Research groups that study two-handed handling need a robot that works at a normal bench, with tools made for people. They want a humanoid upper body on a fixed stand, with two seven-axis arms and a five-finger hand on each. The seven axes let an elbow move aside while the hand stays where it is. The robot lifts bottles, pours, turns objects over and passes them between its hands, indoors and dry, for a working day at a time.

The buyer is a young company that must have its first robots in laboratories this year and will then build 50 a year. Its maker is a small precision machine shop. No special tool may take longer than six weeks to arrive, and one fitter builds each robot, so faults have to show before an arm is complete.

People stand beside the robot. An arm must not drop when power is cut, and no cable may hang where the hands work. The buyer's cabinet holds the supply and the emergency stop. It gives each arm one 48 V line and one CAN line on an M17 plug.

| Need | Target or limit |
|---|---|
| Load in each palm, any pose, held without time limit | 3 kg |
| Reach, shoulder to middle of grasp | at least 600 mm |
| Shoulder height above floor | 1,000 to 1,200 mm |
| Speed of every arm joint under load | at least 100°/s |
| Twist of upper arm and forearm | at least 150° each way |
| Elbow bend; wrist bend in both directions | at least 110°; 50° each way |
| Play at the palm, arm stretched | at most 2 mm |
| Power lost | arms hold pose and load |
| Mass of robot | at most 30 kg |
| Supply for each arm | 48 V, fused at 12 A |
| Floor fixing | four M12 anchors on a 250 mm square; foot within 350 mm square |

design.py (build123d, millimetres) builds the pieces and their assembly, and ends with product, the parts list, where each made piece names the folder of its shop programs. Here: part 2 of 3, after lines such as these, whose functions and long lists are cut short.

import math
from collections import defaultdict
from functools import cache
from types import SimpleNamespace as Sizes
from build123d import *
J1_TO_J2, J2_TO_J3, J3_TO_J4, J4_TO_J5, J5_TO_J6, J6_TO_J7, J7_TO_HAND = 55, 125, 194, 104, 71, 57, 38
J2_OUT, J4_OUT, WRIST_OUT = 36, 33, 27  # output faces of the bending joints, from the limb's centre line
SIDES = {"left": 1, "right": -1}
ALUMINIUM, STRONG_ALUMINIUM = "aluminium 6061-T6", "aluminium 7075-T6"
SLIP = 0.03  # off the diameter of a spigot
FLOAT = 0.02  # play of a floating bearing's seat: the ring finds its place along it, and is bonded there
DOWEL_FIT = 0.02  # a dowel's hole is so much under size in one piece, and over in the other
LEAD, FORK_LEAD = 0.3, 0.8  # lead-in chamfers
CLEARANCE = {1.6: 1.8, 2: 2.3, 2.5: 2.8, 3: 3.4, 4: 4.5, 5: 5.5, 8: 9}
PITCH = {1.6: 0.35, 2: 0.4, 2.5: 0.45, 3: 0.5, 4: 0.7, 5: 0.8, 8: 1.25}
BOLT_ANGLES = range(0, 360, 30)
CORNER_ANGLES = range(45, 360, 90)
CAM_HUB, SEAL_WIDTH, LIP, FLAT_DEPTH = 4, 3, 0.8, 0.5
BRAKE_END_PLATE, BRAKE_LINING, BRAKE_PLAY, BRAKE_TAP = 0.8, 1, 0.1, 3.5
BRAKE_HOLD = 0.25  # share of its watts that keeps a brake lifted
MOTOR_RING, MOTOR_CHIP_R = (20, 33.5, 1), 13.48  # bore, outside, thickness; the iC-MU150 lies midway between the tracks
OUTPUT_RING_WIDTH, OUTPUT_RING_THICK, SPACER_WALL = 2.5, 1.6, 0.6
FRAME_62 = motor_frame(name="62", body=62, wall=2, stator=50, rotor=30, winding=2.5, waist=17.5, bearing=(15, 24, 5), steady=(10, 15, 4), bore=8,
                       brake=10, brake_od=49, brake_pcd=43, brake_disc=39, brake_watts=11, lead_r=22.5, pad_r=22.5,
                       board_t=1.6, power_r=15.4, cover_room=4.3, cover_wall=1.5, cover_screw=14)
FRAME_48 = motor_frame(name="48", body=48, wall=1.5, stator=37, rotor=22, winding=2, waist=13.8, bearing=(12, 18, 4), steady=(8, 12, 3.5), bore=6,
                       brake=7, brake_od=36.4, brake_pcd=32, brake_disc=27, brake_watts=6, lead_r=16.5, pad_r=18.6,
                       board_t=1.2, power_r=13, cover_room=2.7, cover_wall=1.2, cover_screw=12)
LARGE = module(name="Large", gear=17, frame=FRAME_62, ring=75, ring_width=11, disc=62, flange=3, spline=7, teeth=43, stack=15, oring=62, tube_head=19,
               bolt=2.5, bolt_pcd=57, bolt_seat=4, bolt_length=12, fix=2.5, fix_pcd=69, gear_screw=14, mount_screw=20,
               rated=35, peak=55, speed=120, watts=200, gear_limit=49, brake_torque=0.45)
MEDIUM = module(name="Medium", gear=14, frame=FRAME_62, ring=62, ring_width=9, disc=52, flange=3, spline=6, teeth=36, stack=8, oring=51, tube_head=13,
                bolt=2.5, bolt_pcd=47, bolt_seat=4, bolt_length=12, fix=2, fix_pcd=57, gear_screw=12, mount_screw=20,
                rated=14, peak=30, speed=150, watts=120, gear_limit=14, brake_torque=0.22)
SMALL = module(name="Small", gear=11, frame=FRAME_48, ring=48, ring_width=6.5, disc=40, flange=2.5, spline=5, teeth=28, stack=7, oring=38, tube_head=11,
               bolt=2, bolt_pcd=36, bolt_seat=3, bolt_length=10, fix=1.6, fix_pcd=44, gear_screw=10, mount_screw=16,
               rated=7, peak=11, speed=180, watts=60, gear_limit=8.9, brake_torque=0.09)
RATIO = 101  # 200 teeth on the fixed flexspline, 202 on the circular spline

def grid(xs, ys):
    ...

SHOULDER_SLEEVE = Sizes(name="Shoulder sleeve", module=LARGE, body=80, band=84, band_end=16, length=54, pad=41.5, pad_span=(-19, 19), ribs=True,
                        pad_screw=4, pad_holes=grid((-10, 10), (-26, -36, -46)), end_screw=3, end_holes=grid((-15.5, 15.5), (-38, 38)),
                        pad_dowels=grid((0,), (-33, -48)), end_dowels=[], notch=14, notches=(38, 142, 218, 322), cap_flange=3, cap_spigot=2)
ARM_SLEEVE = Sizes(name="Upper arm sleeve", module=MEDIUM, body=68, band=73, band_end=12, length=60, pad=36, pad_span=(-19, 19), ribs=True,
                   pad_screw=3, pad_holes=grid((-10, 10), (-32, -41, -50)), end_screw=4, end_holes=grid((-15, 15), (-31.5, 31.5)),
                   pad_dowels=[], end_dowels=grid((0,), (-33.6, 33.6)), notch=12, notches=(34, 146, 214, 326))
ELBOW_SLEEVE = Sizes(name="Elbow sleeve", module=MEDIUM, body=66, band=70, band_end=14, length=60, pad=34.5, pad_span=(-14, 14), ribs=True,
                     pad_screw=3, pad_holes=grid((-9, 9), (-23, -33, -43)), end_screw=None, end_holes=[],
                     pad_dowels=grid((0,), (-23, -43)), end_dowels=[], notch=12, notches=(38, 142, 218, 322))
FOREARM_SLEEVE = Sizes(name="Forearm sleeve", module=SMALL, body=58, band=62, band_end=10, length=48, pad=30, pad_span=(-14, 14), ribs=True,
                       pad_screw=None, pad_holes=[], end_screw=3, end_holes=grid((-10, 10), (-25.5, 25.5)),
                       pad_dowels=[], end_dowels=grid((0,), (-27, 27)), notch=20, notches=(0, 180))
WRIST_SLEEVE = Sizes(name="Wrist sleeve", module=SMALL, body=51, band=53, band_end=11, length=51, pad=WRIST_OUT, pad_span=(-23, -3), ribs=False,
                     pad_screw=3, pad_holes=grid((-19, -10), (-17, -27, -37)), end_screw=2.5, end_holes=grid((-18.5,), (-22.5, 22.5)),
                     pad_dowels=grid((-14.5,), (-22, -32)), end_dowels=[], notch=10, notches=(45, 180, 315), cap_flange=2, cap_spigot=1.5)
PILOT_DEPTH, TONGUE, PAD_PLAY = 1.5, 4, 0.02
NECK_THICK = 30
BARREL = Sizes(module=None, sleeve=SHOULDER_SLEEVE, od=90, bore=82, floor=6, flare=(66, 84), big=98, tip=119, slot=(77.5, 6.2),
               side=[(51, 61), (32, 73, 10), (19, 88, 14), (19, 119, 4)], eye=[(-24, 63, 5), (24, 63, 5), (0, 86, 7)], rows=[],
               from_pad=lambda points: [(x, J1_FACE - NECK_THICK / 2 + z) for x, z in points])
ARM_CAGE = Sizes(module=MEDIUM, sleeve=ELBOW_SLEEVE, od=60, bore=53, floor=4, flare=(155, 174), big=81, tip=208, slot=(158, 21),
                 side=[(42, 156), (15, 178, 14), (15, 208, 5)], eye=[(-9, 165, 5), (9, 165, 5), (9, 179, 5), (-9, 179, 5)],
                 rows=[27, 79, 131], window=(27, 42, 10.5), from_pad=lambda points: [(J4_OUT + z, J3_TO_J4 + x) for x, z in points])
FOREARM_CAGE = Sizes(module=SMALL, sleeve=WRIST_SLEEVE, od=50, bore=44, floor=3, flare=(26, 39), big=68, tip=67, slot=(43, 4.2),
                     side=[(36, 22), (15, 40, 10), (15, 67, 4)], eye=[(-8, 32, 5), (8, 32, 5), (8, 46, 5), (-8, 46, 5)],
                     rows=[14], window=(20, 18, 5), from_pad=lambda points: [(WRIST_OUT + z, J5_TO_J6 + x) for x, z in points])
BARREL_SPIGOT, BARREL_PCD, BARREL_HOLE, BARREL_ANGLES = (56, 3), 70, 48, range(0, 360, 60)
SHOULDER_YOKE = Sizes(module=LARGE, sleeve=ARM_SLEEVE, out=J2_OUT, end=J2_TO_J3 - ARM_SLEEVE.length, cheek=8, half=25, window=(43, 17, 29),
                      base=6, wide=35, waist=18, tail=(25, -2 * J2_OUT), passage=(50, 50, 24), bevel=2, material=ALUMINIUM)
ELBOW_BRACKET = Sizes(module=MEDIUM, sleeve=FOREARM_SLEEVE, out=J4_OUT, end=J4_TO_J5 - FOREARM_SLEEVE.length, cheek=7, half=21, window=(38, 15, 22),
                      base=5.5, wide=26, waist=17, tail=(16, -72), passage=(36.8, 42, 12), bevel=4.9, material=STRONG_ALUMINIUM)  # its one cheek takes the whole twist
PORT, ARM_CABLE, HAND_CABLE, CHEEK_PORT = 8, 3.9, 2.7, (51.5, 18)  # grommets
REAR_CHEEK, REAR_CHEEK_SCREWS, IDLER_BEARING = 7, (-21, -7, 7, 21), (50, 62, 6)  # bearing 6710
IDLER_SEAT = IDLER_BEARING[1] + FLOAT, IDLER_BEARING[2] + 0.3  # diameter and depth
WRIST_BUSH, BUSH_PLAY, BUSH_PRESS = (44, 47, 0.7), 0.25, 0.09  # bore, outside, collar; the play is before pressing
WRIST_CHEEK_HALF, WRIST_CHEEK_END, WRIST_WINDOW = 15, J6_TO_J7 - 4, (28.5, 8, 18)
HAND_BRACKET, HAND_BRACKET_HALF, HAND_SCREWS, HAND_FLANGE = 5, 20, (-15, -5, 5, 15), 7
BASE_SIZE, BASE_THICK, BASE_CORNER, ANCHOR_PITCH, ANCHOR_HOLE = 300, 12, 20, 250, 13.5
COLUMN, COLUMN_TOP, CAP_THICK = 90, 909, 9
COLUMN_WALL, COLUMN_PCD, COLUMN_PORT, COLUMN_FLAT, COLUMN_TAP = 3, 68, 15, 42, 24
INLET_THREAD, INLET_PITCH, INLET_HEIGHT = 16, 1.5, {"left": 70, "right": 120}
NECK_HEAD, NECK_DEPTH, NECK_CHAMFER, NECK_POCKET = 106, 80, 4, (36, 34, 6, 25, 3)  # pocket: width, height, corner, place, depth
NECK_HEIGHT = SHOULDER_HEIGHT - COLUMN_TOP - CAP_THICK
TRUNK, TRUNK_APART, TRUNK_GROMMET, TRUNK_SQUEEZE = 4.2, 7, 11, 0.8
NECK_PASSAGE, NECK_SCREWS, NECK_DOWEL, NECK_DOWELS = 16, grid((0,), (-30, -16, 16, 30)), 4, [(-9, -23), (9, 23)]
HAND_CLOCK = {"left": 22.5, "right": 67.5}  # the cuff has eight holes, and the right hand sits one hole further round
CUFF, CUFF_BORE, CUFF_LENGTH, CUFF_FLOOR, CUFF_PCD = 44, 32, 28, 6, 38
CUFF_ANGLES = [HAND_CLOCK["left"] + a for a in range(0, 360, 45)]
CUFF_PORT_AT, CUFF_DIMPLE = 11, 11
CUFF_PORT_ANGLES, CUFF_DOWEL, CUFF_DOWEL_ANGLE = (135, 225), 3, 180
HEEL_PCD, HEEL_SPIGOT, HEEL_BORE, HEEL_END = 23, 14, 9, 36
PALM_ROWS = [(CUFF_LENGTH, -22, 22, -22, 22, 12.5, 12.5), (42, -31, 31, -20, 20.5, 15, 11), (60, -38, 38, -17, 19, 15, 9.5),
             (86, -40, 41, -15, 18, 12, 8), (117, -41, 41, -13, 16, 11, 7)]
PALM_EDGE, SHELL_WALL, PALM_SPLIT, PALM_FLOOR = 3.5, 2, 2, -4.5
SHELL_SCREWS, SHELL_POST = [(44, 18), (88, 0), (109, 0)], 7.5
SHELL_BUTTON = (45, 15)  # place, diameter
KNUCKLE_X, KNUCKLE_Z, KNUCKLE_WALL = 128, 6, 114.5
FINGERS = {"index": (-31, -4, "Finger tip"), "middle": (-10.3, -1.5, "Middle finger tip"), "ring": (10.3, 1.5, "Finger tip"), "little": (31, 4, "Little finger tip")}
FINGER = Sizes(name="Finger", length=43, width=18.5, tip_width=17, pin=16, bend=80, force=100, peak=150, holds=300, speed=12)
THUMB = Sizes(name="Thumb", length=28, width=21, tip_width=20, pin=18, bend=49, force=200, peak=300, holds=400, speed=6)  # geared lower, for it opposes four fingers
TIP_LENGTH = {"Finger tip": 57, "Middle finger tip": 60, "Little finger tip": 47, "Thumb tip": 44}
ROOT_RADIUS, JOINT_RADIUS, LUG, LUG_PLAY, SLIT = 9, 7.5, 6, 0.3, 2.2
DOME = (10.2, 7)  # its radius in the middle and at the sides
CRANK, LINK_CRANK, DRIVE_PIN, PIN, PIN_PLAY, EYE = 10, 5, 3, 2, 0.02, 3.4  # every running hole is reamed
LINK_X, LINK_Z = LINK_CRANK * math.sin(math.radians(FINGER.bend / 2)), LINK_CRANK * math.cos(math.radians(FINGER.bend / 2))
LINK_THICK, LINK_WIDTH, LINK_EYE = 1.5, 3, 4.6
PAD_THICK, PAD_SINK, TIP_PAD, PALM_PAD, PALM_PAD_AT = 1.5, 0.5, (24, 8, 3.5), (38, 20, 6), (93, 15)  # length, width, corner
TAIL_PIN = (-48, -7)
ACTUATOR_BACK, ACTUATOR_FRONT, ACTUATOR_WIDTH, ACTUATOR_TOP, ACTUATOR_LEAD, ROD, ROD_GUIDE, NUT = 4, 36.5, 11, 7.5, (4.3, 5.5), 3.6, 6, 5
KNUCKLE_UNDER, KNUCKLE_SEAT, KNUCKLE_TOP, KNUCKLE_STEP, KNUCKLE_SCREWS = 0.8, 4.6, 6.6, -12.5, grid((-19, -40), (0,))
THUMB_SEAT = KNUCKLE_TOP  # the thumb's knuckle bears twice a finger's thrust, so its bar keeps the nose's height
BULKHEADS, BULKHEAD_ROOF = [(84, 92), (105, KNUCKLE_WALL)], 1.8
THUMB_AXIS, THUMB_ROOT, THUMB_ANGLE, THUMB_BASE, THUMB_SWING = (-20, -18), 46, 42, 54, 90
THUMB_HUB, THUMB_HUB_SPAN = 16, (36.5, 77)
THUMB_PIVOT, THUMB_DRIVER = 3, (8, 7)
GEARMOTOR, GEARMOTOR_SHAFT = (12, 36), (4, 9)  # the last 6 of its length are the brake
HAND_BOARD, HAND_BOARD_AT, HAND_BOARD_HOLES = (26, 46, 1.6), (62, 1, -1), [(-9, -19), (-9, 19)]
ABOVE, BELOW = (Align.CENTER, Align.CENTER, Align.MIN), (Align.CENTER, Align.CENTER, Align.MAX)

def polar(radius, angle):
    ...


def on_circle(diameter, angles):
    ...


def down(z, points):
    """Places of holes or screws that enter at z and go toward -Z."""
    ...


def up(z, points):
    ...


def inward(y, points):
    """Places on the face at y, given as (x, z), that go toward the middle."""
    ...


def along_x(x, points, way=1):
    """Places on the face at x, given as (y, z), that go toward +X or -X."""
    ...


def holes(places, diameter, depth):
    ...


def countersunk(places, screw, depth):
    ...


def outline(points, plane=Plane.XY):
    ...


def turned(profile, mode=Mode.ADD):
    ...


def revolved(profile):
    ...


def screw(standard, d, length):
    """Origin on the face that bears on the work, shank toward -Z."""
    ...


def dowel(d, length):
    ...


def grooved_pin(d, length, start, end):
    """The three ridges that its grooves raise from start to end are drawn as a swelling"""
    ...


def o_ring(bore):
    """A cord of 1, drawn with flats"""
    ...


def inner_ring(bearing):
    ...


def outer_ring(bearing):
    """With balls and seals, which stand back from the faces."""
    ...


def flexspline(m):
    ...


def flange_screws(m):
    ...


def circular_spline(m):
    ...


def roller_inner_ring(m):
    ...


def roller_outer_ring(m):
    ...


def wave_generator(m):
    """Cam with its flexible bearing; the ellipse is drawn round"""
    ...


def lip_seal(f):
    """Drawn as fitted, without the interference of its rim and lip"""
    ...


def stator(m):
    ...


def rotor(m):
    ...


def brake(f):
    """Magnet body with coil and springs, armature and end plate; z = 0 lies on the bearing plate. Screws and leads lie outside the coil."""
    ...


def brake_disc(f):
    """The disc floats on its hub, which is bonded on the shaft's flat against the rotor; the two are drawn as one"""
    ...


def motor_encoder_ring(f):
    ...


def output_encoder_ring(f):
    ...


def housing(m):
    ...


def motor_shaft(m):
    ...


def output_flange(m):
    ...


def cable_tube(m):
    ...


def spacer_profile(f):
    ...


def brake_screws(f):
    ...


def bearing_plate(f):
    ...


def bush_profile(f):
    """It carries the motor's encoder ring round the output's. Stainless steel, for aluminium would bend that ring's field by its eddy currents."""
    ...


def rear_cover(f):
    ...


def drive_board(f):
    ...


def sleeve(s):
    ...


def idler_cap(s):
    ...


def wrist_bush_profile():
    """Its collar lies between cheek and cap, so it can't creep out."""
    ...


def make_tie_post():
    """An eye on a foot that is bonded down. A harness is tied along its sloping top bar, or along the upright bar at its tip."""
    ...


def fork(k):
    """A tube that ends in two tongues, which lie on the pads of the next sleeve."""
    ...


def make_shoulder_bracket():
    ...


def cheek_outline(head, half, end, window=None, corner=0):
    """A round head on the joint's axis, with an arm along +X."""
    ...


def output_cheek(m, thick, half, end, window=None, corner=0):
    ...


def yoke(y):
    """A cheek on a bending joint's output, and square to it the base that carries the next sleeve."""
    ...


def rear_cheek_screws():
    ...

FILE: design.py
def make_shoulder_rear_cheek():
    """The bearing centres it before its screws are tightened, and floats in it until the bond sets."""
    y, (seat, width) = SHOULDER_YOKE, IDLER_SEAT
    with BuildPart() as part:
        extrude(cheek_outline(LARGE.head, y.half, y.end, y.window), -REAR_CHEEK)
        turned([(0, 1), (seat, 1), (seat, 0), (seat / 2, 0, LEAD), (seat / 2, -width), (seat / 2 - 1.5, -width), (seat / 2 - 1.5, -REAR_CHEEK), (0, -REAR_CHEEK)], Mode.SUBTRACT)
        holes(down(0, rear_cheek_screws()), CLEARANCE[3], REAR_CHEEK)
        holes(down(0, [CHEEK_PORT]), PORT, REAR_CHEEK)
    return part.part


def wrist_cheek_holes(points=WRIST_SLEEVE.pad_holes):
    return [(J6_TO_J7 + x, WRIST_OUT + z) for x, z in points]


def make_wrist_cheek():
    with BuildPart() as part:
        output_cheek(SMALL, TONGUE, WRIST_CHEEK_HALF, WRIST_CHEEK_END, WRIST_WINDOW, 4)
        countersunk(down(TONGUE, wrist_cheek_holes()), 3, TONGUE)
        holes(down(TONGUE, wrist_cheek_holes(WRIST_SLEEVE.pad_dowels)), WRIST_SLEEVE.pad_screw - DOWEL_FIT, TONGUE)
    return part.part


def make_wrist_rear_cheek():
    seat = WRIST_BUSH[1]
    with BuildPart() as part:
        extrude(cheek_outline(seat + 5, WRIST_CHEEK_HALF, WRIST_CHEEK_END, (WRIST_WINDOW[0] + 2, 6, WRIST_WINDOW[2]), 4), -TONGUE)
        turned([(0, 1), (seat, 1), (seat, 0), (seat / 2, 0, LEAD), (seat / 2, -TONGUE), (0, -TONGUE)], Mode.SUBTRACT)
        countersunk(up(-TONGUE, wrist_cheek_holes()), 3, TONGUE)
    return part.part


def hand_screws():
    return grid((J7_TO_HAND - HAND_FLANGE / 2,), HAND_SCREWS)


def make_hand_bracket():
    with BuildPart() as part:
        output_cheek(SMALL, HAND_BRACKET, HAND_BRACKET_HALF, J7_TO_HAND)
        holes(down(HAND_BRACKET, hand_screws()), CLEARANCE[3], HAND_BRACKET)
    return part.part


def hand_dowel(side):
    """The flange has a hole for each arm, and the cuff only one: a hand fits its arm one way."""
    return polar(CUFF_PCD / 2, CUFF_DOWEL_ANGLE - SIDES[side] * HAND_CLOCK[side])


def make_hand_flange():
    """z = 0 is the face for the cuff; the edge on +X lies under the hand bracket."""
    with BuildPart() as part:
        extrude(cheek_outline(CUFF + 2, HAND_BRACKET_HALF, WRIST_OUT), -HAND_FLANGE)
        turned([(0, 0), ((CUFF_BORE - SLIP) / 2, 0), ((CUFF_BORE - SLIP) / 2, PILOT_DEPTH, LEAD), (0, PILOT_DEPTH)])
        holes(down(PILOT_DEPTH, [(0, 0)]), CUFF_BORE - 10, HAND_FLANGE + PILOT_DEPTH)
        countersunk(up(-HAND_FLANGE, on_circle(CUFF_PCD, CORNER_ANGLES)), 3, HAND_FLANGE)
        holes(down(0, [hand_dowel(side) for side in SIDES]), CUFF_DOWEL - DOWEL_FIT, HAND_FLANGE)
        holes(along_x(WRIST_OUT, grid(HAND_SCREWS, (-HAND_FLANGE / 2,)), -1), 3, 8)
    return part.part


# ================================================================ stand

def column_screws():
    return on_circle(COLUMN_PCD, CORNER_ANGLES)


def make_base_plate():
    with BuildPart() as part:
        with BuildSketch():
            RectangleRounded(BASE_SIZE, BASE_SIZE, BASE_CORNER)
            with GridLocations(ANCHOR_PITCH, ANCHOR_PITCH, 2, 2):  # M12 anchors
                Circle(ANCHOR_HOLE / 2, mode=Mode.SUBTRACT)
        extrude(amount=BASE_THICK)
        countersunk(up(0, column_screws()), 8, BASE_THICK)
    return part.part


def column_section():
    """A round extrusion with four screw ports, and a flat at the back for the inlets."""
    with BuildSketch() as void:
        Circle(COLUMN / 2 - COLUMN_WALL)
        with Locations((0, COLUMN_FLAT - COLUMN_WALL - 2)):
            Rectangle(COLUMN, COLUMN, align=(Align.CENTER, Align.MIN), mode=Mode.SUBTRACT)
        with PolarLocations(COLUMN_PCD / 2 + 5, 4, CORNER_ANGLES[0]):
            SlotCenterToCenter(10, COLUMN_PORT, mode=Mode.SUBTRACT)
        fillet([v for v in void.vertices() if math.hypot(v.X, v.Y) > COLUMN / 2 - COLUMN_WALL - 0.1 and 1 < abs(v.Y) < COLUMN_FLAT - COLUMN_WALL - 2.1], 1.5)
    with BuildSketch() as sketch:
        Circle(COLUMN / 2)
        with Locations((0, COLUMN_FLAT)):
            Rectangle(COLUMN, COLUMN, align=(Align.CENTER, Align.MIN), mode=Mode.SUBTRACT)
        add(void.sketch, mode=Mode.SUBTRACT)
        with Locations(*column_screws()):
            Circle(3.4, mode=Mode.SUBTRACT)  # core of M8
    return sketch.sketch


def make_column():
    length = COLUMN_TOP - BASE_THICK
    with BuildPart() as part:
        extrude(column_section(), length)
        holes(up(0, column_screws()) + down(length, column_screws()), 8, COLUMN_TAP)
        holes(inward(COLUMN_FLAT, [(0, z - BASE_THICK) for z in INLET_HEIGHT.values()]), INLET_THREAD, 8)
    return part.part


def cap_profile():
    return [(NECK_PASSAGE / 2, 0, 1), (COLUMN / 2, 0, 0.5), (COLUMN / 2, CAP_THICK, 1), (NECK_PASSAGE / 2, CAP_THICK)]


def make_column_cap():
    with BuildPart() as part:
        turned(cap_profile())
        countersunk(down(CAP_THICK, column_screws()), 8, CAP_THICK)
        holes(up(0, NECK_SCREWS), CLEARANCE[8], CAP_THICK)
        holes(up(0, NECK_DOWELS), NECK_DOWEL - DOWEL_FIT, CAP_THICK)
    return part.part


def make_neck_plate():
    """z = 0 stands on the column cap."""
    with BuildPart() as part:
        with BuildSketch(Plane.YZ) as side:
            Rectangle(NECK_DEPTH, NECK_HEIGHT, align=(Align.CENTER, Align.MIN))
            with Locations((0, NECK_HEIGHT)):
                Circle(NECK_HEAD / 2)
            fillet([v for v in side.vertices() if 1 < v.Y < NECK_HEIGHT - 1], NECK_HEAD)
        extrude(amount=NECK_THICK / 2, both=True)
        chamfer([e for e in part.edges() if abs(e.center().X) > NECK_THICK / 2 - 0.1 and e.center().Z > 1], NECK_CHAMFER)
        holes(along_x(-NECK_THICK / 2, [(0, NECK_HEIGHT)]), BARREL_SPIGOT[0], NECK_THICK)
        holes(along_x(-NECK_THICK / 2, [(y, NECK_HEIGHT + z) for y, z in on_circle(BARREL_PCD, BARREL_ANGLES)]), 5, NECK_THICK)
        with BuildSketch(Plane.YZ.offset(NECK_THICK / 2), Plane.YZ.offset(-NECK_THICK / 2)):
            with Locations((0, NECK_POCKET[3])):
                RectangleRounded(*NECK_POCKET[:3])
        extrude(amount=NECK_POCKET[4], both=True, mode=Mode.SUBTRACT)
        holes(up(0, [(0, 0)]), NECK_PASSAGE, NECK_HEIGHT)
        holes(up(0, NECK_SCREWS), 8, 22)
        holes(up(0, NECK_DOWELS), NECK_DOWEL + DOWEL_FIT, 9)
    return part.part


def make_trunk_grommet():
    """It is slit, and goes round the two cables once they are drawn in. The passage squeezes it onto them, and its head takes their weight."""
    body, head = (NECK_PASSAGE + TRUNK_SQUEEZE) / 2, NECK_PASSAGE / 2 + 2
    with BuildPart() as part:
        turned([(0, 0), (body, 0, 0.8), (body, TRUNK_GROMMET - 1.5), (head, TRUNK_GROMMET - 1.5), (head, TRUNK_GROMMET), (0, TRUNK_GROMMET)])
        holes(up(0, grid((-TRUNK_APART / 2, TRUNK_APART / 2), (0,))), TRUNK, TRUNK_GROMMET)
        with PolarLocations(TRUNK_APART / 2, 2):
            Box(head, 0.2, TRUNK_GROMMET, align=(Align.MIN, Align.CENTER, Align.MIN), mode=Mode.SUBTRACT)
    return part.part


def make_inlet():
    """M17 hybrid panel socket; z = 0 lies on the column."""
    with BuildPart() as part:
        with BuildSketch():
            RegularPolygon(11, 6, major_radius=False)
        extrude(amount=4)
        turned([(0, -8), (INLET_THREAD / 2, -8, 1), (INLET_THREAD / 2, 4), (8.5, 4), (8.5, 18, 0.6), (7, 18), (7, 8), (0, 8)])
        with Locations(*down(8, on_circle(7, CORNER_ANGLES))):
            Cylinder(0.75, 7, align=ABOVE)
    return part.part


# ================================================================ hand
# A digit has its knuckle at the origin, x toward the tip and z out of its back; it bends about +Y.

def cuff_profile():
    return [(CUFF_BORE / 2, 0, LEAD), (CUFF / 2, 0, 1), (CUFF / 2, CUFF_LENGTH, 0.6), (HEEL_SPIGOT / 2, CUFF_LENGTH, LEAD),
            (HEEL_SPIGOT / 2, CUFF_LENGTH - CUFF_FLOOR), (CUFF_BORE / 2, CUFF_LENGTH - CUFF_FLOOR)]


def cuff_ports():
    """One for a left and one for a right hand's cable."""
    return [Rot(0, 0, a) * along_x(CUFF / 2, [(0, CUFF_PORT_AT)], -1)[0] for a in CUFF_PORT_ANGLES]


def grommet(bore):
    r, wall = PORT / 2, REAR_CHEEK
    return revolved([(bore / 2, 1), (r + 1, 1, 0.6), (r + 1, 0), (r, 0), (r, -wall), (r + 0.5, -wall), (r - 0.5, -wall - 1.2), (bore / 2, -wall - 1.2)])


def make_cuff():
    """z toward the fingers, +X the back of the hand."""
    with BuildPart() as part:
        turned(cuff_profile())
        holes(up(0, on_circle(CUFF_PCD, CUFF_ANGLES)), 3, 7.5)
        holes(up(0, [polar(CUFF_PCD / 2, CUFF_DOWEL_ANGLE)]), CUFF_DOWEL + DOWEL_FIT, 5)
        holes(down(CUFF_LENGTH, on_circle(HEEL_PCD, CORNER_ANGLES)), 3.2, CUFF_FLOOR)
        holes(cuff_ports(), PORT, 8)
        holes(along_x(CUFF / 2, [(0, CUFF_PORT_AT)], -1), CUFF_DIMPLE, 1.4)
        holes(along_x(CUFF / 2, [(0, CUFF_LENGTH - 3.5)], -1), 4, 1.4)
    return part.part


def finger_frame(name, s=1):
    y, splay, _ = FINGERS[name]
    return Pos(KNUCKLE_X, s * y, KNUCKLE_Z) * Rot(0, 0, s * splay)


def thumb_frame(s=1):
    """The thumb's knuckle, seen from the swing axis."""
    return Pos(THUMB_ROOT, 0, 0) * Rot(0, 0, -s * THUMB_ANGLE) * Pos(THUMB_BASE, 0, 0) * Rot(s * 90, 0, 0)


def pin_holes(points, diameter):
    with BuildSketch(Plane.XZ) as sketch:
        with Locations(*points):
            Circle(diameter / 2)
    extrude(sketch.sketch, THUMB.width, both=True, mode=Mode.SUBTRACT)


def crank_pin(bend):
    """Where the actuator's rod takes hold of the phalanx, as (x, z)."""
    return polar(CRANK, FINGER.bend / 2 - 90 - bend)


def actuator_length(bend):
    return math.dist(TAIL_PIN, crank_pin(bend))


def actuator_frame(bend):
    x, z = crank_pin(bend)
    return Pos(TAIL_PIN[0], 0, TAIL_PIN[1]) * Rot(0, math.degrees(math.atan2(TAIL_PIN[1] - z, x - TAIL_PIN[0])), 0)


def knuckle_back(seat):
    """From the nose to the tail: a low seat steps down from the nose, and a high one slopes down over the tail."""
    if seat < KNUCKLE_TOP:
        return [(KNUCKLE_STEP + 2.5, KNUCKLE_TOP), (KNUCKLE_STEP, seat, 2.2)]
    return [(TAIL_PIN[0] + EYE, seat)]


def knuckle(seat):
    """Its nose carries a digit and the digit's link, its tail the actuator; so the actuator's force stays in metal."""
    x, z = TAIL_PIN
    with BuildPart() as part:
        extrude(outline([(x - EYE, z - EYE, 3), (x + EYE, z - EYE, 3), (x + EYE, z + 1.5, 4), (x + EYE - 1, KNUCKLE_UNDER, 2.1), (-9.5, KNUCKLE_UNDER, 2.2), (-5, -EYE, 2),
                         (3.2, -EYE, 3), (6.4, 3, 2), (5.4, KNUCKLE_TOP, 2.4), *knuckle_back(seat),
                         (x - EYE, KNUCKLE_SEAT, 3)], Plane.XZ), LUG / 2, both=True)
        block(0, 8, -SLIT / 2, SLIT / 2, -EYE, KNUCKLE_TOP, Mode.SUBTRACT)
        pin_holes([(0, 0), TAIL_PIN], DRIVE_PIN)
        pin_holes([(LINK_X, LINK_Z)], PIN)
        holes(down(seat, KNUCKLE_SCREWS), 2, seat - KNUCKLE_UNDER)
    return part.part


@cache
def palm_body(wall=0):
    sections = []
    for x, y0, y1, z0, z1, facet, drop in PALM_ROWS:
        y0, y1, z0, z1, facet, drop = y0 + wall, y1 - wall, z0 + wall, z1 - wall, facet - 0.6 * wall, drop - 0.5 * wall
        corners = [(y1, z0 + drop), (y1, z1 - drop), (y1 - facet, z1), (y0 + facet, z1), (y0, z1 - drop), (y0, z0 + drop), (y0 + facet, z0), (y1 - facet, z0)]
        sections.append(outline([(*c, PALM_EDGE - wall) for c in corners], Plane.YZ.offset(x)))
    with BuildPart() as part:
        loft(sections)
    return part.part


def block(x0, x1, y0, y1, z0, z1, mode, frame=Location()):
    with Locations(frame * Pos(x0, y0, z0)):
        Box(x1 - x0, y1 - y0, z1 - z0, align=Align.MIN, mode=mode)


@cache
def palm_room():
    with BuildPart() as part:
        add(palm_body(SHELL_WALL))
        block(HEEL_END, KNUCKLE_WALL, -50, 50, PALM_FLOOR, 30, Mode.INTERSECT)
    return part.part


def shell_outline(gap):
    """The parting of palm and back shell, from the side; a lip reaches over the knuckles."""
    lip = KNUCKLE_Z + KNUCKLE_TOP
    return outline([(HEEL_END + gap, PALM_SPLIT), (KNUCKLE_WALL - gap, PALM_SPLIT), (KNUCKLE_WALL - gap, lip), (KNUCKLE_X, lip), (KNUCKLE_X, 30), (HEEL_END + gap, 30)], Plane.XZ)


def knuckle_screws(frame, top):
    return [frame * at for at in down(top, KNUCKLE_SCREWS)]


def digit_tunnel(frame, seat):
    """A digit slides in from the front; its knuckle lies against the roof, and its actuator has room to swing."""
    tail, low, deepest = TAIL_PIN[0] - EYE - LUG_PLAY, TAIL_PIN[1] - EYE - LUG_PLAY, -CRANK - EYE - LUG_PLAY
    with BuildPart(mode=Mode.PRIVATE) as tunnel:
        extrude(outline([(tail, low), (0, deepest), (0, KNUCKLE_UNDER), (tail, KNUCKLE_UNDER)], Plane.XZ), ACTUATOR_WIDTH / 2 + LUG_PLAY, both=True)
        fillet(tunnel.edges().sort_by(SortBy.LENGTH)[-2:], 1.5)
        block(tail, 0, -LUG / 2 - 0.15, LUG / 2 + 0.15, 0, KNUCKLE_SEAT, Mode.ADD)
        if seat > KNUCKLE_SEAT:
            extrude(outline([(tail, KNUCKLE_SEAT), (0, KNUCKLE_SEAT), (0, seat), (TAIL_PIN[0] + EYE - 1, seat), (tail, KNUCKLE_SEAT + LUG_PLAY)], Plane.XZ), LUG / 2 + 0.15, both=True)
    add(frame * tunnel.part, mode=Mode.SUBTRACT)
    knuckle_notch(frame)


def knuckle_notch(frame):
    block(KNUCKLE_STEP - 1.5, 0, -LUG / 2 - LUG_PLAY, LUG / 2 + LUG_PLAY, 0, KNUCKLE_TOP + LUG_PLAY, Mode.SUBTRACT, frame)


def pad(size, play=0):
    with BuildSketch() as sketch:
        RectangleRounded(size[0] + 2 * play, size[1] + 2 * play, size[2] + play)
    return sketch.sketch


def make_finger_pad():
    with BuildPart() as part:
        extrude(pad(TIP_PAD), PAD_THICK)
    return part.part


def make_palm_pad():
    with BuildPart() as part:
        extrude(pad(PALM_PAD), PAD_THICK)
    return part.part


def pad_place(start, end, x, y=0):
    """A rubber pad's place on an underside that runs from start to end, given as (x, z)."""
    slope = (end[1] - start[1]) / (end[0] - start[0])
    return Pos(x, y, start[1] + slope * (x - start[0])) * Rot(0, -math.degrees(math.atan(slope)), 0) * Pos(0, 0, PAD_SINK - PAD_THICK)


def palm_pad_place(s=1):
    start, end = [(row[0], row[3]) for row in PALM_ROWS[-2:]]
    return pad_place(start, end, PALM_PAD_AT[0], s * PALM_PAD_AT[1])


def screw_seats(places, clearance, head, wall):
    """Through holes with a well for the head."""
    holes(places, clearance, wall)
    holes([at * Rot(180, 0, 0) for at in places], head, 30)


def gearmotor_screw():
    return Pos(THUMB_HUB_SPAN[1] + 27, 0, -GEARMOTOR[0] / 2 - 1) * Rot(180, 0, 0)


@cache
def make_left_palm():
    y, z = THUMB_AXIS
    (hub0, hub1), swing, clear = THUMB_HUB_SPAN, Pos(0, y, z), THUMB.width / 2 + 0.6
    with BuildPart() as part:
        add(palm_body())
        extrude(shell_outline(0), 50, both=True, mode=Mode.SUBTRACT)
        revolve(outline([(CUFF_LENGTH + 0.5, 0), (CUFF_LENGTH + 0.5, 9, 4), (116.5, 9, 6), (116.5, 0)], Plane(swing)), Axis((0, y, z), (1, 0, 0)))  # ball of the thumb
        with BuildPart(mode=Mode.SUBTRACT):  # room in which the thumb swings
            slope = 1 / math.tan(math.radians(THUMB_ANGLE))
            revolve(outline([(hub0 - 0.3, 0), (hub0 - 0.3, 40), (hub1 + 0.3 + 33 * slope, 40), (hub1 + 0.3, 7), (hub1 + 0.3, 0)], Plane(swing)), Axis((0, y, z), (1, 0, 0)))
            block(0, KNUCKLE_X, -50, clear, -50, clear, Mode.INTERSECT, swing)
        add(palm_room(), mode=Mode.SUBTRACT)
        for start, end in BULKHEADS:  # below the parting they grow out of the walls, above it they stand clear of the back shell
            for wall, z0, z1 in ((SHELL_WALL / 2, PALM_FLOOR, PALM_SPLIT - 0.3), (SHELL_WALL + 0.3, PALM_SPLIT - 0.3, KNUCKLE_Z + KNUCKLE_SEAT + BULKHEAD_ROOF)):
                with BuildPart():
                    add(palm_body(wall))
                    block(start, end, -50, 50, z0, z1, Mode.INTERSECT)
        holes(up(SHELL_POST, SHELL_SCREWS), 6, 10)
        with Locations(*down(PALM_FLOOR - 1, SHELL_SCREWS[:1])):
            Cylinder(3.4, SHELL_POST - PALM_FLOOR + 1, align=ABOVE)
        posts = [Pos(*HAND_BOARD_AT) * Pos(u, v) for u, v in HAND_BOARD_HOLES]
        with Locations(*posts):
            Cylinder(2.6, HAND_BOARD_AT[2] - PALM_FLOOR + 1, align=BELOW)
        holes(posts, 1.7, 7)
        screw_seats(up(SHELL_POST - 3, SHELL_SCREWS), 2.5, 4.8, 3)
        for name in FINGERS:
            digit_tunnel(finger_frame(name), KNUCKLE_SEAT)
            countersunk(knuckle_screws(finger_frame(name), KNUCKLE_SEAT + BULKHEAD_ROOF), 2, BULKHEAD_ROOF)
        extrude(palm_pad_place() * pad(PALM_PAD, 0.2), PAD_THICK, mode=Mode.SUBTRACT)
        with Locations(along_x(CUFF_LENGTH, [(0, 0)], -1)):
            Cylinder(HEEL_SPIGOT / 2 - 0.15, CUFF_FLOOR - 1, align=BELOW)
        holes(along_x(CUFF_LENGTH - CUFF_FLOOR, [(0, 0)]), HEEL_BORE, 20)
        holes(along_x(CUFF_LENGTH, on_circle(HEEL_PCD, CORNER_ANGLES)), 2.3, 9)
        holes(along_x(CUFF_LENGTH, [(y, z)]), THUMB_PIVOT, 10)
        holes(along_x(hub1, [(y, z)]), GEARMOTOR_SHAFT[0] + 1, 4)
        extrude(gearmotor_section(Plane(swing * Plane.YZ.offset(hub1 + 2.5).location), 0.3), 50, mode=Mode.SUBTRACT)
        screw_seats([swing * gearmotor_screw()], CLEARANCE[2], 4.4, 3)
        block(hub1 + 16, hub1 + 23, -1, 3.4, 0, 14, Mode.SUBTRACT, swing)  # ways for the thumb's two leads
        block(THUMB_ROOT - 6, THUMB_ROOT + 3, -4, 19, -4, 14, Mode.SUBTRACT, swing)
    return part.part


@cache
def make_left_back_shell():
    with BuildPart() as part:
        add(palm_body())
        extrude(shell_outline(0.2), 50, both=True, mode=Mode.INTERSECT)
        add(palm_room(), mode=Mode.SUBTRACT)
        with BuildPart():
            with Locations(*down(SHELL_POST, SHELL_SCREWS)):
                Cylinder(2.7, 20, align=ABOVE)
            add(palm_body(SHELL_WALL / 2), mode=Mode.INTERSECT)
        holes(up(SHELL_POST, SHELL_SCREWS), 1.7, 7.5)
        with Locations((SHELL_BUTTON[0], 0, PALM_ROWS[2][4] + 0.4)):
            Cone(SHELL_BUTTON[1] / 2 + 0.5, SHELL_BUTTON[1] / 2 - 1.5, 3, align=ABOVE)
        for name in FINGERS:
            knuckle_notch(finger_frame(name))
    return part.part


def digit_sections(rows, frame=Location()):
    """Rounded sections from rows of x, width, lowest z, highest z."""
    sections = []
    for x, width, z0, z1 in rows:
        with BuildSketch(Plane(frame * Plane.YZ.offset(x).location)) as section:
            with Locations((0, (z0 + z1) / 2)):
                RectangleRounded(width, z1 - z0, 0.3 * min(width, z1 - z0))
        sections.append(section.sketch)
    return sections


def phalanx(d):
    """The inner member of a finger or thumb: a fork at each end, a dome over the knuckle, a crank on the palm's side, and a way for the link."""
    gap, roof = LUG / 2 + LUG_PLAY, KNUCKLE_TOP + LUG_PLAY
    with BuildPart() as part:
        loft(digit_sections([(-ROOT_RADIUS - 1, d.width, -ROOT_RADIUS + 0.2, ROOT_RADIUS - 0.2), (d.length + JOINT_RADIUS + 1, d.tip_width, -JOINT_RADIUS + 0.5, JOINT_RADIUS - 0.5)]))
        with BuildSketch(Plane.XZ):
            Circle(ROOT_RADIUS)
            Rectangle(d.length, 2 * ROOT_RADIUS + 2, align=(Align.MIN, Align.CENTER))
            with Locations((d.length, 0)):
                Circle(JOINT_RADIUS)
        extrude(amount=d.width, both=True, mode=Mode.INTERSECT)
        with BuildSketch(Plane.XZ):
            with Locations((3, -1)):
                Circle(ROOT_RADIUS - 3.5)
            with Locations(crank_pin(0)):
                Circle(EYE)
            with Locations(Pos(*crank_pin(0)) * Rot(0, 0, FINGER.bend / 2 - 10)):
                Rectangle(2 * EYE, CRANK - 3, align=(Align.CENTER, Align.MIN))
        extrude(amount=FINGER.pin / 2, both=True)
        with BuildSketch():
            with BuildLine():
                crown = ThreePointArc((DOME[1], 1 - d.width / 2), (DOME[0], 0), (DOME[1], d.width / 2 - 1))
                Polyline(crown @ 0, (0, 1 - d.width / 2), (0, d.width / 2 - 1), crown @ 1)
            make_face()
        revolve(axis=-Axis.Y, revolution_arc=180)
        with BuildSketch(Plane.XZ):
            Polygon((-DOME[0] - 1, roof), (-DOME[0] - 1, -12), (CRANK + 0.5, -12), (CRANK + 0.5, -5), (ROOT_RADIUS - 1, -1), (0, roof), align=None)
            Circle(ROOT_RADIUS - 0.5)
        extrude(amount=gap, both=True, mode=Mode.SUBTRACT)
        block(d.length - JOINT_RADIUS - 0.5, d.length + JOINT_RADIUS + 1, -gap, gap, -10, 10, Mode.SUBTRACT)
        block(0, d.length, -SLIT / 2, SLIT / 2, -10, 5.8, Mode.SUBTRACT)
        pin_holes([(0, 0), crank_pin(0)], DRIVE_PIN + PIN_PLAY)
        pin_holes([(d.length, 0)], PIN + PIN_PLAY)
        with BuildSketch(Plane.XZ):
            with Locations(Pos(d.length, 0) * Rot(0, 0, FINGER.bend / 2 - 10) * Pos(0, -LINK_CRANK)):  # the link's pin goes in through this slot
                SlotCenterToCenter(PIN, PIN + 0.4)
        extrude(amount=d.width, both=True, mode=Mode.SUBTRACT)
    return part.part


def tip_rows(d, length):
    r, w = JOINT_RADIUS, d.tip_width
    return [(-r, w, -r + 0.2, r - 0.2), (length - 7, w - 0.5, -5.8, 6.6), (length - 3.5, w - 2.2, -4.6, 6), (length - 1.2, w - 5.5, -2.8, 4.8), (length, w - 10, -0.6, 3.2)]


def tip_pad_place(d, length):
    start, end = [(row[0], row[2]) for row in tip_rows(d, length)[:2]]
    return pad_place(start, end, end[0] - TIP_PAD[0] / 2 - 1)


def digit_tip(d, length):
    r, w = JOINT_RADIUS, d.tip_width
    with BuildPart() as part:
        loft(digit_sections(tip_rows(d, length)), ruled=True)
        extrude(tip_pad_place(d, length) * pad(TIP_PAD, 0.2), PAD_THICK, mode=Mode.SUBTRACT)
        with BuildSketch(Plane.XZ.offset(LUG / 2), Plane.XZ.offset(-LUG / 2 - w)):  # room for the fork's cheeks
            Circle(r + 0.4)
            Polygon((-r - 1, -10), (r + 0.5, -10), (r + 0.5, 0), (2, 0), (2, 10), (-r - 1, 10), align=None)
        extrude(amount=w, mode=Mode.SUBTRACT)
        with BuildSketch(Plane.XZ):
            Rectangle(10, 20, align=(Align.MAX, Align.CENTER))
            Circle(r - 0.1, mode=Mode.SUBTRACT)
        extrude(amount=w, both=True, mode=Mode.SUBTRACT)
        extrude(outline([(-r - 1, 2), (6.5, 2), (6.5, -10), (-r - 1, -10)], Plane.XZ), SLIT / 2, both=True, mode=Mode.SUBTRACT)
        pin_holes([(0, 0), (LINK_X, -LINK_Z)], PIN)
    return part.part

def link_length(d):
    return math.hypot(d.length, 2 * LINK_Z)


def digit_link(d):
    eyes = [(0, 0), (link_length(d), 0)]
    with BuildPart() as part:
        with BuildSketch():
            Rectangle(link_length(d), LINK_WIDTH, align=(Align.MIN, Align.CENTER))
            with Locations(*eyes):
                Circle(LINK_EYE / 2)
        extrude(amount=LINK_THICK)
        holes(up(0, eyes), PIN + PIN_PLAY, LINK_THICK)
    return part.part


def d_section(plane, play=0):
    r = (GEARMOTOR_SHAFT[0] + play) / 2
    with BuildSketch(plane) as sketch:
        Circle(r)
        with Locations((0, -r)):
            Rectangle(2 * r, 2 * FLAT_DEPTH, mode=Mode.SUBTRACT)
    return sketch.sketch


def driver_screw(z):
    """The set screw's line, which meets the flat of the gearmotor's shaft."""
    return up(z, [(THUMB_HUB_SPAN[1] - THUMB_DRIVER[1] / 2, 0)])


def make_thumb_driver():
    """Takes the gearmotor's torque in steel, and passes it to the thumb's base on six wide flats."""
    face = Plane.YZ.offset(THUMB_HUB_SPAN[1])
    with BuildPart() as part:
        with BuildSketch(face):
            RegularPolygon(THUMB_DRIVER[0] / 2, 6, major_radius=False)
        extrude(amount=-THUMB_DRIVER[1])
        extrude(d_section(face, FLOAT), -THUMB_DRIVER[1], mode=Mode.SUBTRACT)
        holes(driver_screw(-THUMB_DRIVER[0] / 2), 3, THUMB_DRIVER[0] / 2)
    return part.part


@cache
def make_left_thumb_base():
    """Swings about X, and holds the knuckle and the actuator that bends the thumb."""
    (hub0, hub1), frame = THUMB_HUB_SPAN, thumb_frame()
    with BuildPart() as part:
        loft(digit_sections([(-THUMB_BASE + 1, THUMB.width - 4, -11.5, 6), (-THUMB_BASE + 10, THUMB.width, -13, ROOT_RADIUS),
                             (-ROOT_RADIUS - 1.5, THUMB.width, -14.6, ROOT_RADIUS)], frame), ruled=True)
        revolve(outline([(hub0, 0), (hub0, THUMB_HUB / 2, 1), (hub1, THUMB_HUB / 2, 1), (hub1, 0)]), Axis.X)
        digit_tunnel(frame, THUMB_SEAT)
        countersunk(knuckle_screws(frame, ROOT_RADIUS), 2, ROOT_RADIUS - THUMB_SEAT)
        holes(along_x(hub0, [(0, 0)]), THUMB_PIVOT + PIN_PLAY, 7)
        with BuildSketch(Plane.YZ.offset(hub1)):
            RegularPolygon(THUMB_DRIVER[0] / 2 + 0.1, 6, major_radius=False)
        extrude(amount=-THUMB_DRIVER[1], mode=Mode.SUBTRACT)
        holes(driver_screw(-THUMB_HUB / 2), CLEARANCE[3], THUMB_HUB / 2)
        block(THUMB_ROOT - 3.5, THUMB_ROOT + 11, -4, 12, -3, 12, Mode.SUBTRACT)  # way for the lead
    return part.part


def stroke(bend):
    return actuator_length(0) - actuator_length(bend)


def actuator_case(d):
    """The pin of its clevis lies at the origin, its rod along X; the nut's travel inside gives the stroke."""
    guide, half = ACTUATOR_FRONT - ROD_GUIDE, NUT / 2 + 0.05
    with BuildPart() as part:
        with BuildSketch(Plane.YZ.offset(ACTUATOR_FRONT)):
            with Locations((0, (ACTUATOR_TOP - EYE) / 2)):
                RectangleRounded(ACTUATOR_WIDTH, ACTUATOR_TOP + EYE, 1.5)
        extrude(amount=-ACTUATOR_FRONT - EYE)
        extrude(outline([(-EYE, -EYE - 0.5, 3), (ACTUATOR_FRONT, -EYE - 0.5), (ACTUATOR_FRONT, ACTUATOR_TOP), (ACTUATOR_BACK, ACTUATOR_TOP), (ACTUATOR_BACK, EYE), (-EYE, EYE, 3)], Plane.XZ),
                ACTUATOR_WIDTH, both=True, mode=Mode.INTERSECT)
        block(-EYE, ACTUATOR_BACK, -LUG / 2 - 0.1, LUG / 2 + 0.1, -EYE, EYE, Mode.SUBTRACT)
        pin_holes([(0, 0)], DRIVE_PIN + PIN_PLAY)
        holes(along_x(ACTUATOR_FRONT, [(0, 0)], -1), ROD + 0.1, ROD_GUIDE)
        block(guide - NUT - stroke(d.bend), guide, -half, half, -half, half, Mode.SUBTRACT)
    return part.part


def make_actuator_rod():
    """Its eye lies at the origin."""
    reach = actuator_length(0) - ACTUATOR_FRONT + ROD_GUIDE
    with BuildPart() as part:
        with Locations(along_x(0, [(0, 0)], -1)):
            Cylinder(ROD / 2, reach, align=BELOW)
        Cylinder(DRIVE_PIN / 2 + 1.3, LUG, rotation=(90, 0, 0))
        block(-reach - NUT, -reach, -NUT / 2, NUT / 2, -NUT / 2, NUT / 2, Mode.ADD)
        pin_holes([(0, 0)], DRIVE_PIN)
    return part.part


def gearmotor_section(plane, play=0):
    """Round, with a flat below that seats it."""
    with BuildSketch(plane) as sketch:
        Circle((GEARMOTOR[0] + play) / 2)
        with Locations((0, -GEARMOTOR[0] / 2)):
            Rectangle(GEARMOTOR[0], 2, mode=Mode.SUBTRACT)
    return sketch.sketch


def make_gearmotor_case():
    with BuildPart() as part:
        extrude(gearmotor_section(Plane.YZ.offset(THUMB_HUB_SPAN[1] + 2.5)), GEARMOTOR[1])
        holes(along_x(THUMB_HUB_SPAN[1] + 2.5, [(0, 0)]), GEARMOTOR_SHAFT[0] + 0.06, 6)
        holes([gearmotor_screw()], 2, 6.5)
    return part.part


def make_gearmotor_shaft():
    face = THUMB_HUB_SPAN[1] + 2.5
    with BuildPart() as part:
        with Locations(along_x(face, [(0, 0)])):
            Cylinder(GEARMOTOR_SHAFT[0] / 2, 5.9, align=BELOW)
        extrude(d_section(Plane.YZ.offset(face)), -GEARMOTOR_SHAFT[1])
    return part.part


def make_hand_board():
    with BuildPart() as part:
        with BuildSketch():
            RectangleRounded(*HAND_BOARD[:2], 3)
            with Locations(*HAND_BOARD_HOLES):
                Circle(1.2, mode=Mode.SUBTRACT)
        extrude(amount=HAND_BOARD[2])
    return part.part


def other_hand(left):
    with BuildPart() as part:
        add(left)
        mirror(about=Plane.XZ, mode=Mode.REPLACE)
    return part.part


# ================================================================ the pieces that come in several sizes

def make_large_housing():
    return housing(LARGE)


def make_large_motor_shaft():
    return motor_shaft(LARGE)


def make_large_output_flange():
    return output_flange(LARGE)


def make_large_cable_tube():
    return cable_tube(LARGE)


def make_medium_housing():
    return housing(MEDIUM)


def make_medium_motor_shaft():
    return motor_shaft(MEDIUM)


def make_medium_output_flange():
    return output_flange(MEDIUM)


def make_medium_cable_tube():
    return cable_tube(MEDIUM)


def make_small_housing():
    return housing(SMALL)


def make_small_motor_shaft():
    return motor_shaft(SMALL)


def make_small_output_flange():
    return output_flange(SMALL)


def make_small_cable_tube():
    return cable_tube(SMALL)


def make_bearing_plate_62():
    return bearing_plate(FRAME_62)


def make_encoder_bush_62():
    return revolved(bush_profile(FRAME_62))


def make_tube_spacer_62():
    return revolved(spacer_profile(FRAME_62))


def make_rear_cover_62():
    return rear_cover(FRAME_62)


def make_drive_board_62():
    return drive_board(FRAME_62)


def make_bearing_plate_48():
    return bearing_plate(FRAME_48)


def make_encoder_bush_48():
    return revolved(bush_profile(FRAME_48))


def make_tube_spacer_48():
    return revolved(spacer_profile(FRAME_48))


def make_rear_cover_48():
    return rear_cover(FRAME_48)


def make_drive_board_48():
    return drive_board(FRAME_48)


def make_shoulder_sleeve():
    return sleeve(SHOULDER_SLEEVE)


def make_upper_arm_sleeve():
    return sleeve(ARM_SLEEVE)


def make_elbow_sleeve():
    return sleeve(ELBOW_SLEEVE)


def make_forearm_sleeve():
    return sleeve(FOREARM_SLEEVE)


def make_wrist_sleeve():
    return sleeve(WRIST_SLEEVE)


def make_shoulder_idler_cap():
    return idler_cap(SHOULDER_SLEEVE)


def make_wrist_idler_cap():
    return idler_cap(WRIST_SLEEVE)


def make_wrist_bush():
    return revolved(wrist_bush_profile())


def make_barrel_half():
    return fork(BARREL)


def make_upper_arm_cage():
    return fork(ARM_CAGE)


def make_forearm_cage():
    return fork(FOREARM_CAGE)


def make_shoulder_yoke():
    return yoke(SHOULDER_YOKE)


def make_elbow_bracket():
    return yoke(ELBOW_BRACKET)


def make_right_palm():
    return other_hand(make_left_palm())


def make_right_back_shell():
    return other_hand(make_left_back_shell())


def make_right_thumb_base():
    return other_hand(make_left_thumb_base())


def make_knuckle():
    return knuckle(KNUCKLE_SEAT)


def make_thumb_knuckle():
    return knuckle(THUMB_SEAT)


def make_finger_phalanx():
    return phalanx(FINGER)


def make_thumb_phalanx():
    return phalanx(THUMB)


def make_finger_tip():
    return digit_tip(FINGER, TIP_LENGTH["Finger tip"])


def make_middle_finger_tip():
    return digit_tip(FINGER, TIP_LENGTH["Middle finger tip"])


def make_little_finger_tip():
    return digit_tip(FINGER, TIP_LENGTH["Little finger tip"])


def make_thumb_tip():
    return digit_tip(THUMB, TIP_LENGTH["Thumb tip"])


def make_finger_link():
    return digit_link(FINGER)


def make_thumb_link():
    return digit_link(THUMB)


# ================================================================ list of pieces

MATT, BRIGHT, SATIN, BLACK = "#c9c1bb matt anodised", "polished aluminium", "aluminium", "#202020 plastic"
SCREW_NAMES = {"ISO4762": "Cap screw", "ISO7380": "Button screw", "ISO10642": "Countersunk screw", "ISO7045": "Pan screw", "ISO4026": "Set screw", "TAPPING": "Tapping screw"}

pieces, makers = {}, {}


def made(name, maker, finish, material=ALUMINIUM):
    pieces[name] = {"folder": name.lower().replace(" ", "_"), "material": material, "finish": finish}
    makers[name] = maker


def bought(name, what, maker, *sizes, **more):
    pieces[name] = {"bought": what, **more}
    makers[name] = lambda: maker(*sizes)
    return name


def point(frame, x=0, y=0, z=0):
    return [round(v, 4) for v in (frame * Pos(x, y, z)).position]


def way(frame, x=0, y=0, z=0):
    return [round(v, 12) for v in ((frame * Pos(x, y, z)).position - frame.position).normalized()]


def tapped(places, d, depth):
    return [{"male": False, "d": d, "pitch": PITCH[d], "from": point(at), "to": point(at, z=-depth)} for at in places]


def list_bearing(name, number, bearing, grams):
    """All are sealed (2RS), which keeps the gear's grease from motor and brake; their names leave that out"""
    what = f"BEARING {number}" if number == "6802" else "thin ball bearing {}, {} x {} x {}".format(number, *bearing)
    bought(f"{name} inner ring", what, inner_ring, bearing, finish="steel", material="bearing steel 100Cr6", grams=round(0.35 * grams, 1))
    bought(f"{name} outer ring", what, outer_ring, bearing, finish="steel", material="bearing steel 100Cr6", grams=round(0.65 * grams, 1))


def list_module(m, grams):
    f, steel = m.frame, {"finish": "steel", "material": "alloy steel 42CrMo4"}
    gear = f"strain wave reducer, high-torque hat type with crossed roller bearing, size {m.gear}, ratio {RATIO}, average load to {m.gear_limit} N m"
    motor = f"frameless torque motor {f.stator} x {m.stack}, 48 V {m.watts} W"
    bought(f"{m.name} flexspline", gear, flexspline, m, grams=grams[0], **steel)
    bought(f"{m.name} circular spline", gear, circular_spline, m, grams=grams[1], **steel,
           threads=tapped(down(-m.flange, on_circle(m.bolt_pcd, BOLT_ANGLES)), m.bolt, m.spline) + tapped(down(-m.flange, flange_screws(m)), 2, m.spline))
    bought(f"{m.name} crossed roller inner ring", gear, roller_inner_ring, m, grams=grams[2], finish="steel", material="bearing steel 100Cr6")
    bought(f"{m.name} crossed roller outer ring", gear, roller_outer_ring, m, grams=grams[3], finish="blackened steel", material="bearing steel 100Cr6")
    bought(f"{m.name} wave generator", gear, wave_generator, m, grams=grams[4], **steel,
           threads=tapped(along_x(f.bearing[0] / 2 + 3, [(0, m.z_set_screw)], -1), 2, 3))
    bought(f"{m.name} stator", motor, stator, m, grams=grams[5], finish="copper", material="electrical steel M270-35A")
    bought(f"{m.name} rotor", motor, rotor, m, grams=grams[6], finish="nickel", material="mild steel S235")
    bought(f"{m.name} O-ring", f"ORING {m.oring}x1", o_ring, m.oring, finish="black rubber", material="rubber NBR")
    holding = f"spring-applied holding brake {f.brake_od} x {f.brake}, {m.brake_torque} N m, 48 V {BRAKE_HOLD * f.brake_watts:.2g} W once lifted"
    bought(f"{m.name} brake", holding, brake, f, grams=grams[7], finish="blackened steel", material="mild steel S235", threads=tapped(up(0, brake_screws(f)), 2, BRAKE_TAP))
    bought(f"{m.name} brake disc", holding, brake_disc, f, grams=grams[8], finish="#7a5c3a plastic", material="mild steel S235")


def list_pieces():
    made("Base plate", make_base_plate, "dark grey paint", "mild steel S235")
    made("Column", make_column, "#dcdcdc matt anodised", "aluminium 6063-T6")
    made("Column cap", make_column_cap, "#9c9c9c matt anodised")
    made("Neck plate", make_neck_plate, BRIGHT)
    for name, maker in {"Barrel half": make_barrel_half, "Shoulder bracket": make_shoulder_bracket, "Shoulder yoke": make_shoulder_yoke,
                        "Shoulder rear cheek": make_shoulder_rear_cheek, "Upper arm cage": make_upper_arm_cage,
                        "Forearm cage": make_forearm_cage, "Wrist cheek": make_wrist_cheek, "Wrist rear cheek": make_wrist_rear_cheek,
                        "Hand bracket": make_hand_bracket, "Hand flange": make_hand_flange}.items():
        made(name, maker, MATT)
    made("Elbow bracket", make_elbow_bracket, MATT, ELBOW_BRACKET.material)
    for name, maker in {"Shoulder sleeve": make_shoulder_sleeve, "Upper arm sleeve": make_upper_arm_sleeve, "Elbow sleeve": make_elbow_sleeve,
                        "Forearm sleeve": make_forearm_sleeve, "Wrist sleeve": make_wrist_sleeve, "Shoulder idler cap": make_shoulder_idler_cap,
                        "Wrist idler cap": make_wrist_idler_cap}.items():
        made(name, maker, BRIGHT)
    for name, maker in {"Large housing": make_large_housing, "Medium housing": make_medium_housing, "Small housing": make_small_housing,
                        "Large output flange": make_large_output_flange, "Medium output flange": make_medium_output_flange,
                        "Small output flange": make_small_output_flange, "Bearing plate 62": make_bearing_plate_62, "Bearing plate 48": make_bearing_plate_48,
                        "Rear cover 62": make_rear_cover_62, "Rear cover 48": make_rear_cover_48}.items():
        made(name, maker, SATIN)
    for name, maker in {"Large motor shaft": make_large_motor_shaft, "Medium motor shaft": make_medium_motor_shaft, "Small motor shaft": make_small_motor_shaft,
                        "Large cable tube": make_large_cable_tube, "Medium cable tube": make_medium_cable_tube, "Small cable tube": make_small_cable_tube,
                        "Encoder bush 62": make_encoder_bush_62, "Encoder bush 48": make_encoder_bush_48,
                        "Tube spacer 62": make_tube_spacer_62, "Tube spacer 48": make_tube_spacer_48}.items():
        made(name, maker, "stainless steel", "stainless steel 303")
    made("Wrist bush", make_wrist_bush, "white plastic", "acetal (POM)")
    made("Drive board 62", make_drive_board_62, "green", "FR4")
    made("Drive board 48", make_drive_board_48, "green", "FR4")
    made("Hand board", make_hand_board, "green", "FR4")
    made("Cuff", make_cuff, "#202020 matt anodised")
    for name, maker in {"Left palm": make_left_palm, "Right palm": make_right_palm, "Left back shell": make_left_back_shell,
                        "Right back shell": make_right_back_shell, "Left thumb base": make_left_thumb_base, "Right thumb base": make_right_thumb_base,
                        "Finger phalanx": make_finger_phalanx, "Thumb phalanx": make_thumb_phalanx, "Finger tip": make_finger_tip,
                        "Middle finger tip": make_middle_finger_tip, "Little finger tip": make_little_finger_tip, "Thumb tip": make_thumb_tip,
                        "Tie post": make_tie_post}.items():
        made(name, maker, BLACK, "PA12")
    made("Knuckle", make_knuckle, "#202020 matt anodised", STRONG_ALUMINIUM)
    made("Thumb knuckle", make_thumb_knuckle, "#202020 matt anodised", STRONG_ALUMINIUM)
    made("Finger link", make_finger_link, "stainless steel", "stainless steel 304")
    made("Thumb link", make_thumb_link, "stainless steel", "stainless steel 304")
    made("Thumb driver", make_thumb_driver, "blackened steel", "steel C45")
    made("Finger pad", make_finger_pad, "black rubber", "rubber NBR")
    made("Palm pad", make_palm_pad, "black rubber", "rubber NBR")

    list_module(LARGE, (33, 82, 93, 138, 58, 150, 52, 80, 12))
    list_module(MEDIUM, (22, 48, 52, 74, 39, 95, 28, 80, 12))
    list_module(SMALL, (14, 23, 16, 34, 19, 42, 12, 29, 6))
    list_bearing("Motor bearing 62", "6802", FRAME_62.bearing, 7.4)
    list_bearing("Motor bearing 48", "6701", FRAME_48.bearing, 3.1)
    list_bearing("Tube bearing 62", "6700", FRAME_62.steady, 1.9)
    list_bearing("Tube bearing 48", "MR128", FRAME_48.steady, 1.0)
    list_bearing("Idler bearing", "6710", IDLER_BEARING, 36)
    for f in (FRAME_62, FRAME_48):
        bought(f"Lip seal {f.name}", f"shaft seal {f.tube} x {f.tube + 4} x {SEAL_WIDTH}, NBR", lip_seal, f, finish="black rubber", material="rubber NBR", grams=0.4)
        bought(f"Motor encoder ring {f.name}", "magnetic nonius encoder ring {} x {} x {}, 32 and 31 pole pairs".format(*MOTOR_RING), motor_encoder_ring, f,
               finish="dark grey plastic", material="ferrite", grams=2)
        bought(f"Output encoder ring {f.name}", f"two-pole NdFeB encoder ring {f.steady[0]} x {f.output_ring:g} x {OUTPUT_RING_THICK}, N35SH", output_encoder_ring, f,
               finish="nickel", material="neodymium magnet", grams=1.1)
    for d in (FINGER, THUMB):
        actuator = f"micro linear servo actuator with self-locking lead screw and force sensor, stroke {stroke(d.bend):.2g}, 12 V 4 W, {d.force} N, holds {d.holds} N"
        bought(f"{d.name} actuator case", actuator, actuator_case, d, finish="#303030 paint", material=ALUMINIUM, grams=17)
        bought(f"{d.name} actuator rod", actuator, make_actuator_rod, finish="stainless steel", material="stainless steel 303", grams=3)
    gearmotor = "micro servo gearmotor 12 mm with spring-applied brake, 12 V 3 W, 0.5 N m, holds 0.6 N m"
    bought("Thumb gearmotor", gearmotor, make_gearmotor_case, finish="#303030 paint", material="mild steel S235", grams=22, threads=tapped([gearmotor_screw() * Pos(0, 0, -2)], 2, 4.5))
    bought("Thumb gearmotor shaft", gearmotor, make_gearmotor_shaft, finish="steel", material="steel C45", grams=1)
    rubber = {"finish": "black rubber", "material": "rubber EPDM"}
    bought("Trunk grommet", f"slit flanged gland insert {NECK_PASSAGE}, for 2 cables of {TRUNK}", make_trunk_grommet, grams=1.7, **rubber)
    bought("Shoulder grommet", f"grommet {PORT} x {ARM_CABLE}", grommet, ARM_CABLE, grams=0.4, **rubber)
    bought("Cuff grommet", f"grommet {PORT} x {HAND_CABLE}", grommet, HAND_CABLE, grams=0.5, **rubber)
    bought("Blind grommet", f"blind grommet {PORT}", grommet, 0, grams=0.5, **rubber)
    bought("Arm inlet", "M17 panel socket with leads, 4 poles, 48 V 20 A", make_inlet, finish="nickel", material="brass C360", grams=32,
           threads=[{"male": True, "d": INLET_THREAD, "pitch": INLET_PITCH, "from": [0, 0, 0], "to": [0, 0, -8]}])


# ================================================================ places, bodies, joints and order of assembly

places, bodies = defaultdict(list), defaultdict(list)
joins, joints, couples, loops, stops, drives, tools, groups, order, harnesses = ([] for _ in range(10))


def copy(piece, at, body):
    places[piece].append(at)
    bodies[body].append(f"{piece}-{len(places[piece])}")
    return bodies[body][-1]


def put(steps, names, comes_from, travel):
    steps.append({"put": names, "from": comes_from, "travel": travel})


def fit(steps, piece, at, body, comes_from, travel):
    name = copy(piece, at, body)
    put(steps, [name], comes_from, travel)
    return name


def fasten(steps, standard, d, length, spots, body):
    """Cap screws are of class 12.9, button and countersunk ones 10.9; in metal all take threadlocker. Their names leave that out"""
    size = f"{d}x{length}" if standard == "TAPPING" else f"M{d}x{length}"
    finish = "blackened steel" if standard == "ISO7380" else "zinc steel"
    piece = bought(f"{SCREW_NAMES[standard]} {size}", f"{standard} {size}", screw, standard, d, length, finish=finish)
    names = [copy(piece, at, body) for at in spots]
    put(steps, names, way(spots[0], z=1), length + 6)
    return names


def pin(steps, d, length, at, body, seat, grooved=None, travel=20):
    """A plain dowel, or a pin that is grooved in its middle or at the end that goes in last."""
    if grooved:
        standard, *span = {"middle": ("DIN 1475", length / 3, 2 * length / 3), "end": ("DIN 1472", d / 5, length / 3)}[grooved]
        piece = bought(f"Grooved pin {d}x{length}", f"grooved pin {standard}, {d} x {length}", grooved_pin, d, length, *span, finish="steel", material="free-cutting steel 11SMnPb30")
    else:
        piece = bought(f"Pin {d}x{length}", f"ISO2338 {d}x{length}", dowel, d, length)
    joins.append([fit(steps, piece, at, body, way(at, z=-1), travel), seat, "press"])


def dowel_in(steps, d, spots, body, seat):
    """Dowels of twice their diameter, driven in at places on a parting face until they lie half in each piece."""
    for at in spots:
        pin(steps, d, 2 * d, at * Rot(180, 0, 0) * Pos(0, 0, -d), body, seat, travel=4 * d)


def fit_bearing(steps, name, at, inner, outer, comes_from, travel, outer_join="press"):
    """inner, outer: the body and the seat of each ring."""
    rings = [copy(f"{name} inner ring", at, inner[0]), copy(f"{name} outer ring", at, outer[0])]
    put(steps, rings, comes_from, travel)
    joins.extend([[rings[0], inner[1], "press"], [rings[1], outer[1], outer_join]])  # pressed rings take retaining compound too, for their seats warm up


def hinge(name, on, moves, at, axis, limits=None):
    joints.append({"name": name, "type": "hinge", "on": on, "moves": moves, "at": at, "axis": axis, **({"range": list(limits)} if limits else {})})


def frame_at(origin, x, z):
    return Plane(origin, x, z).location
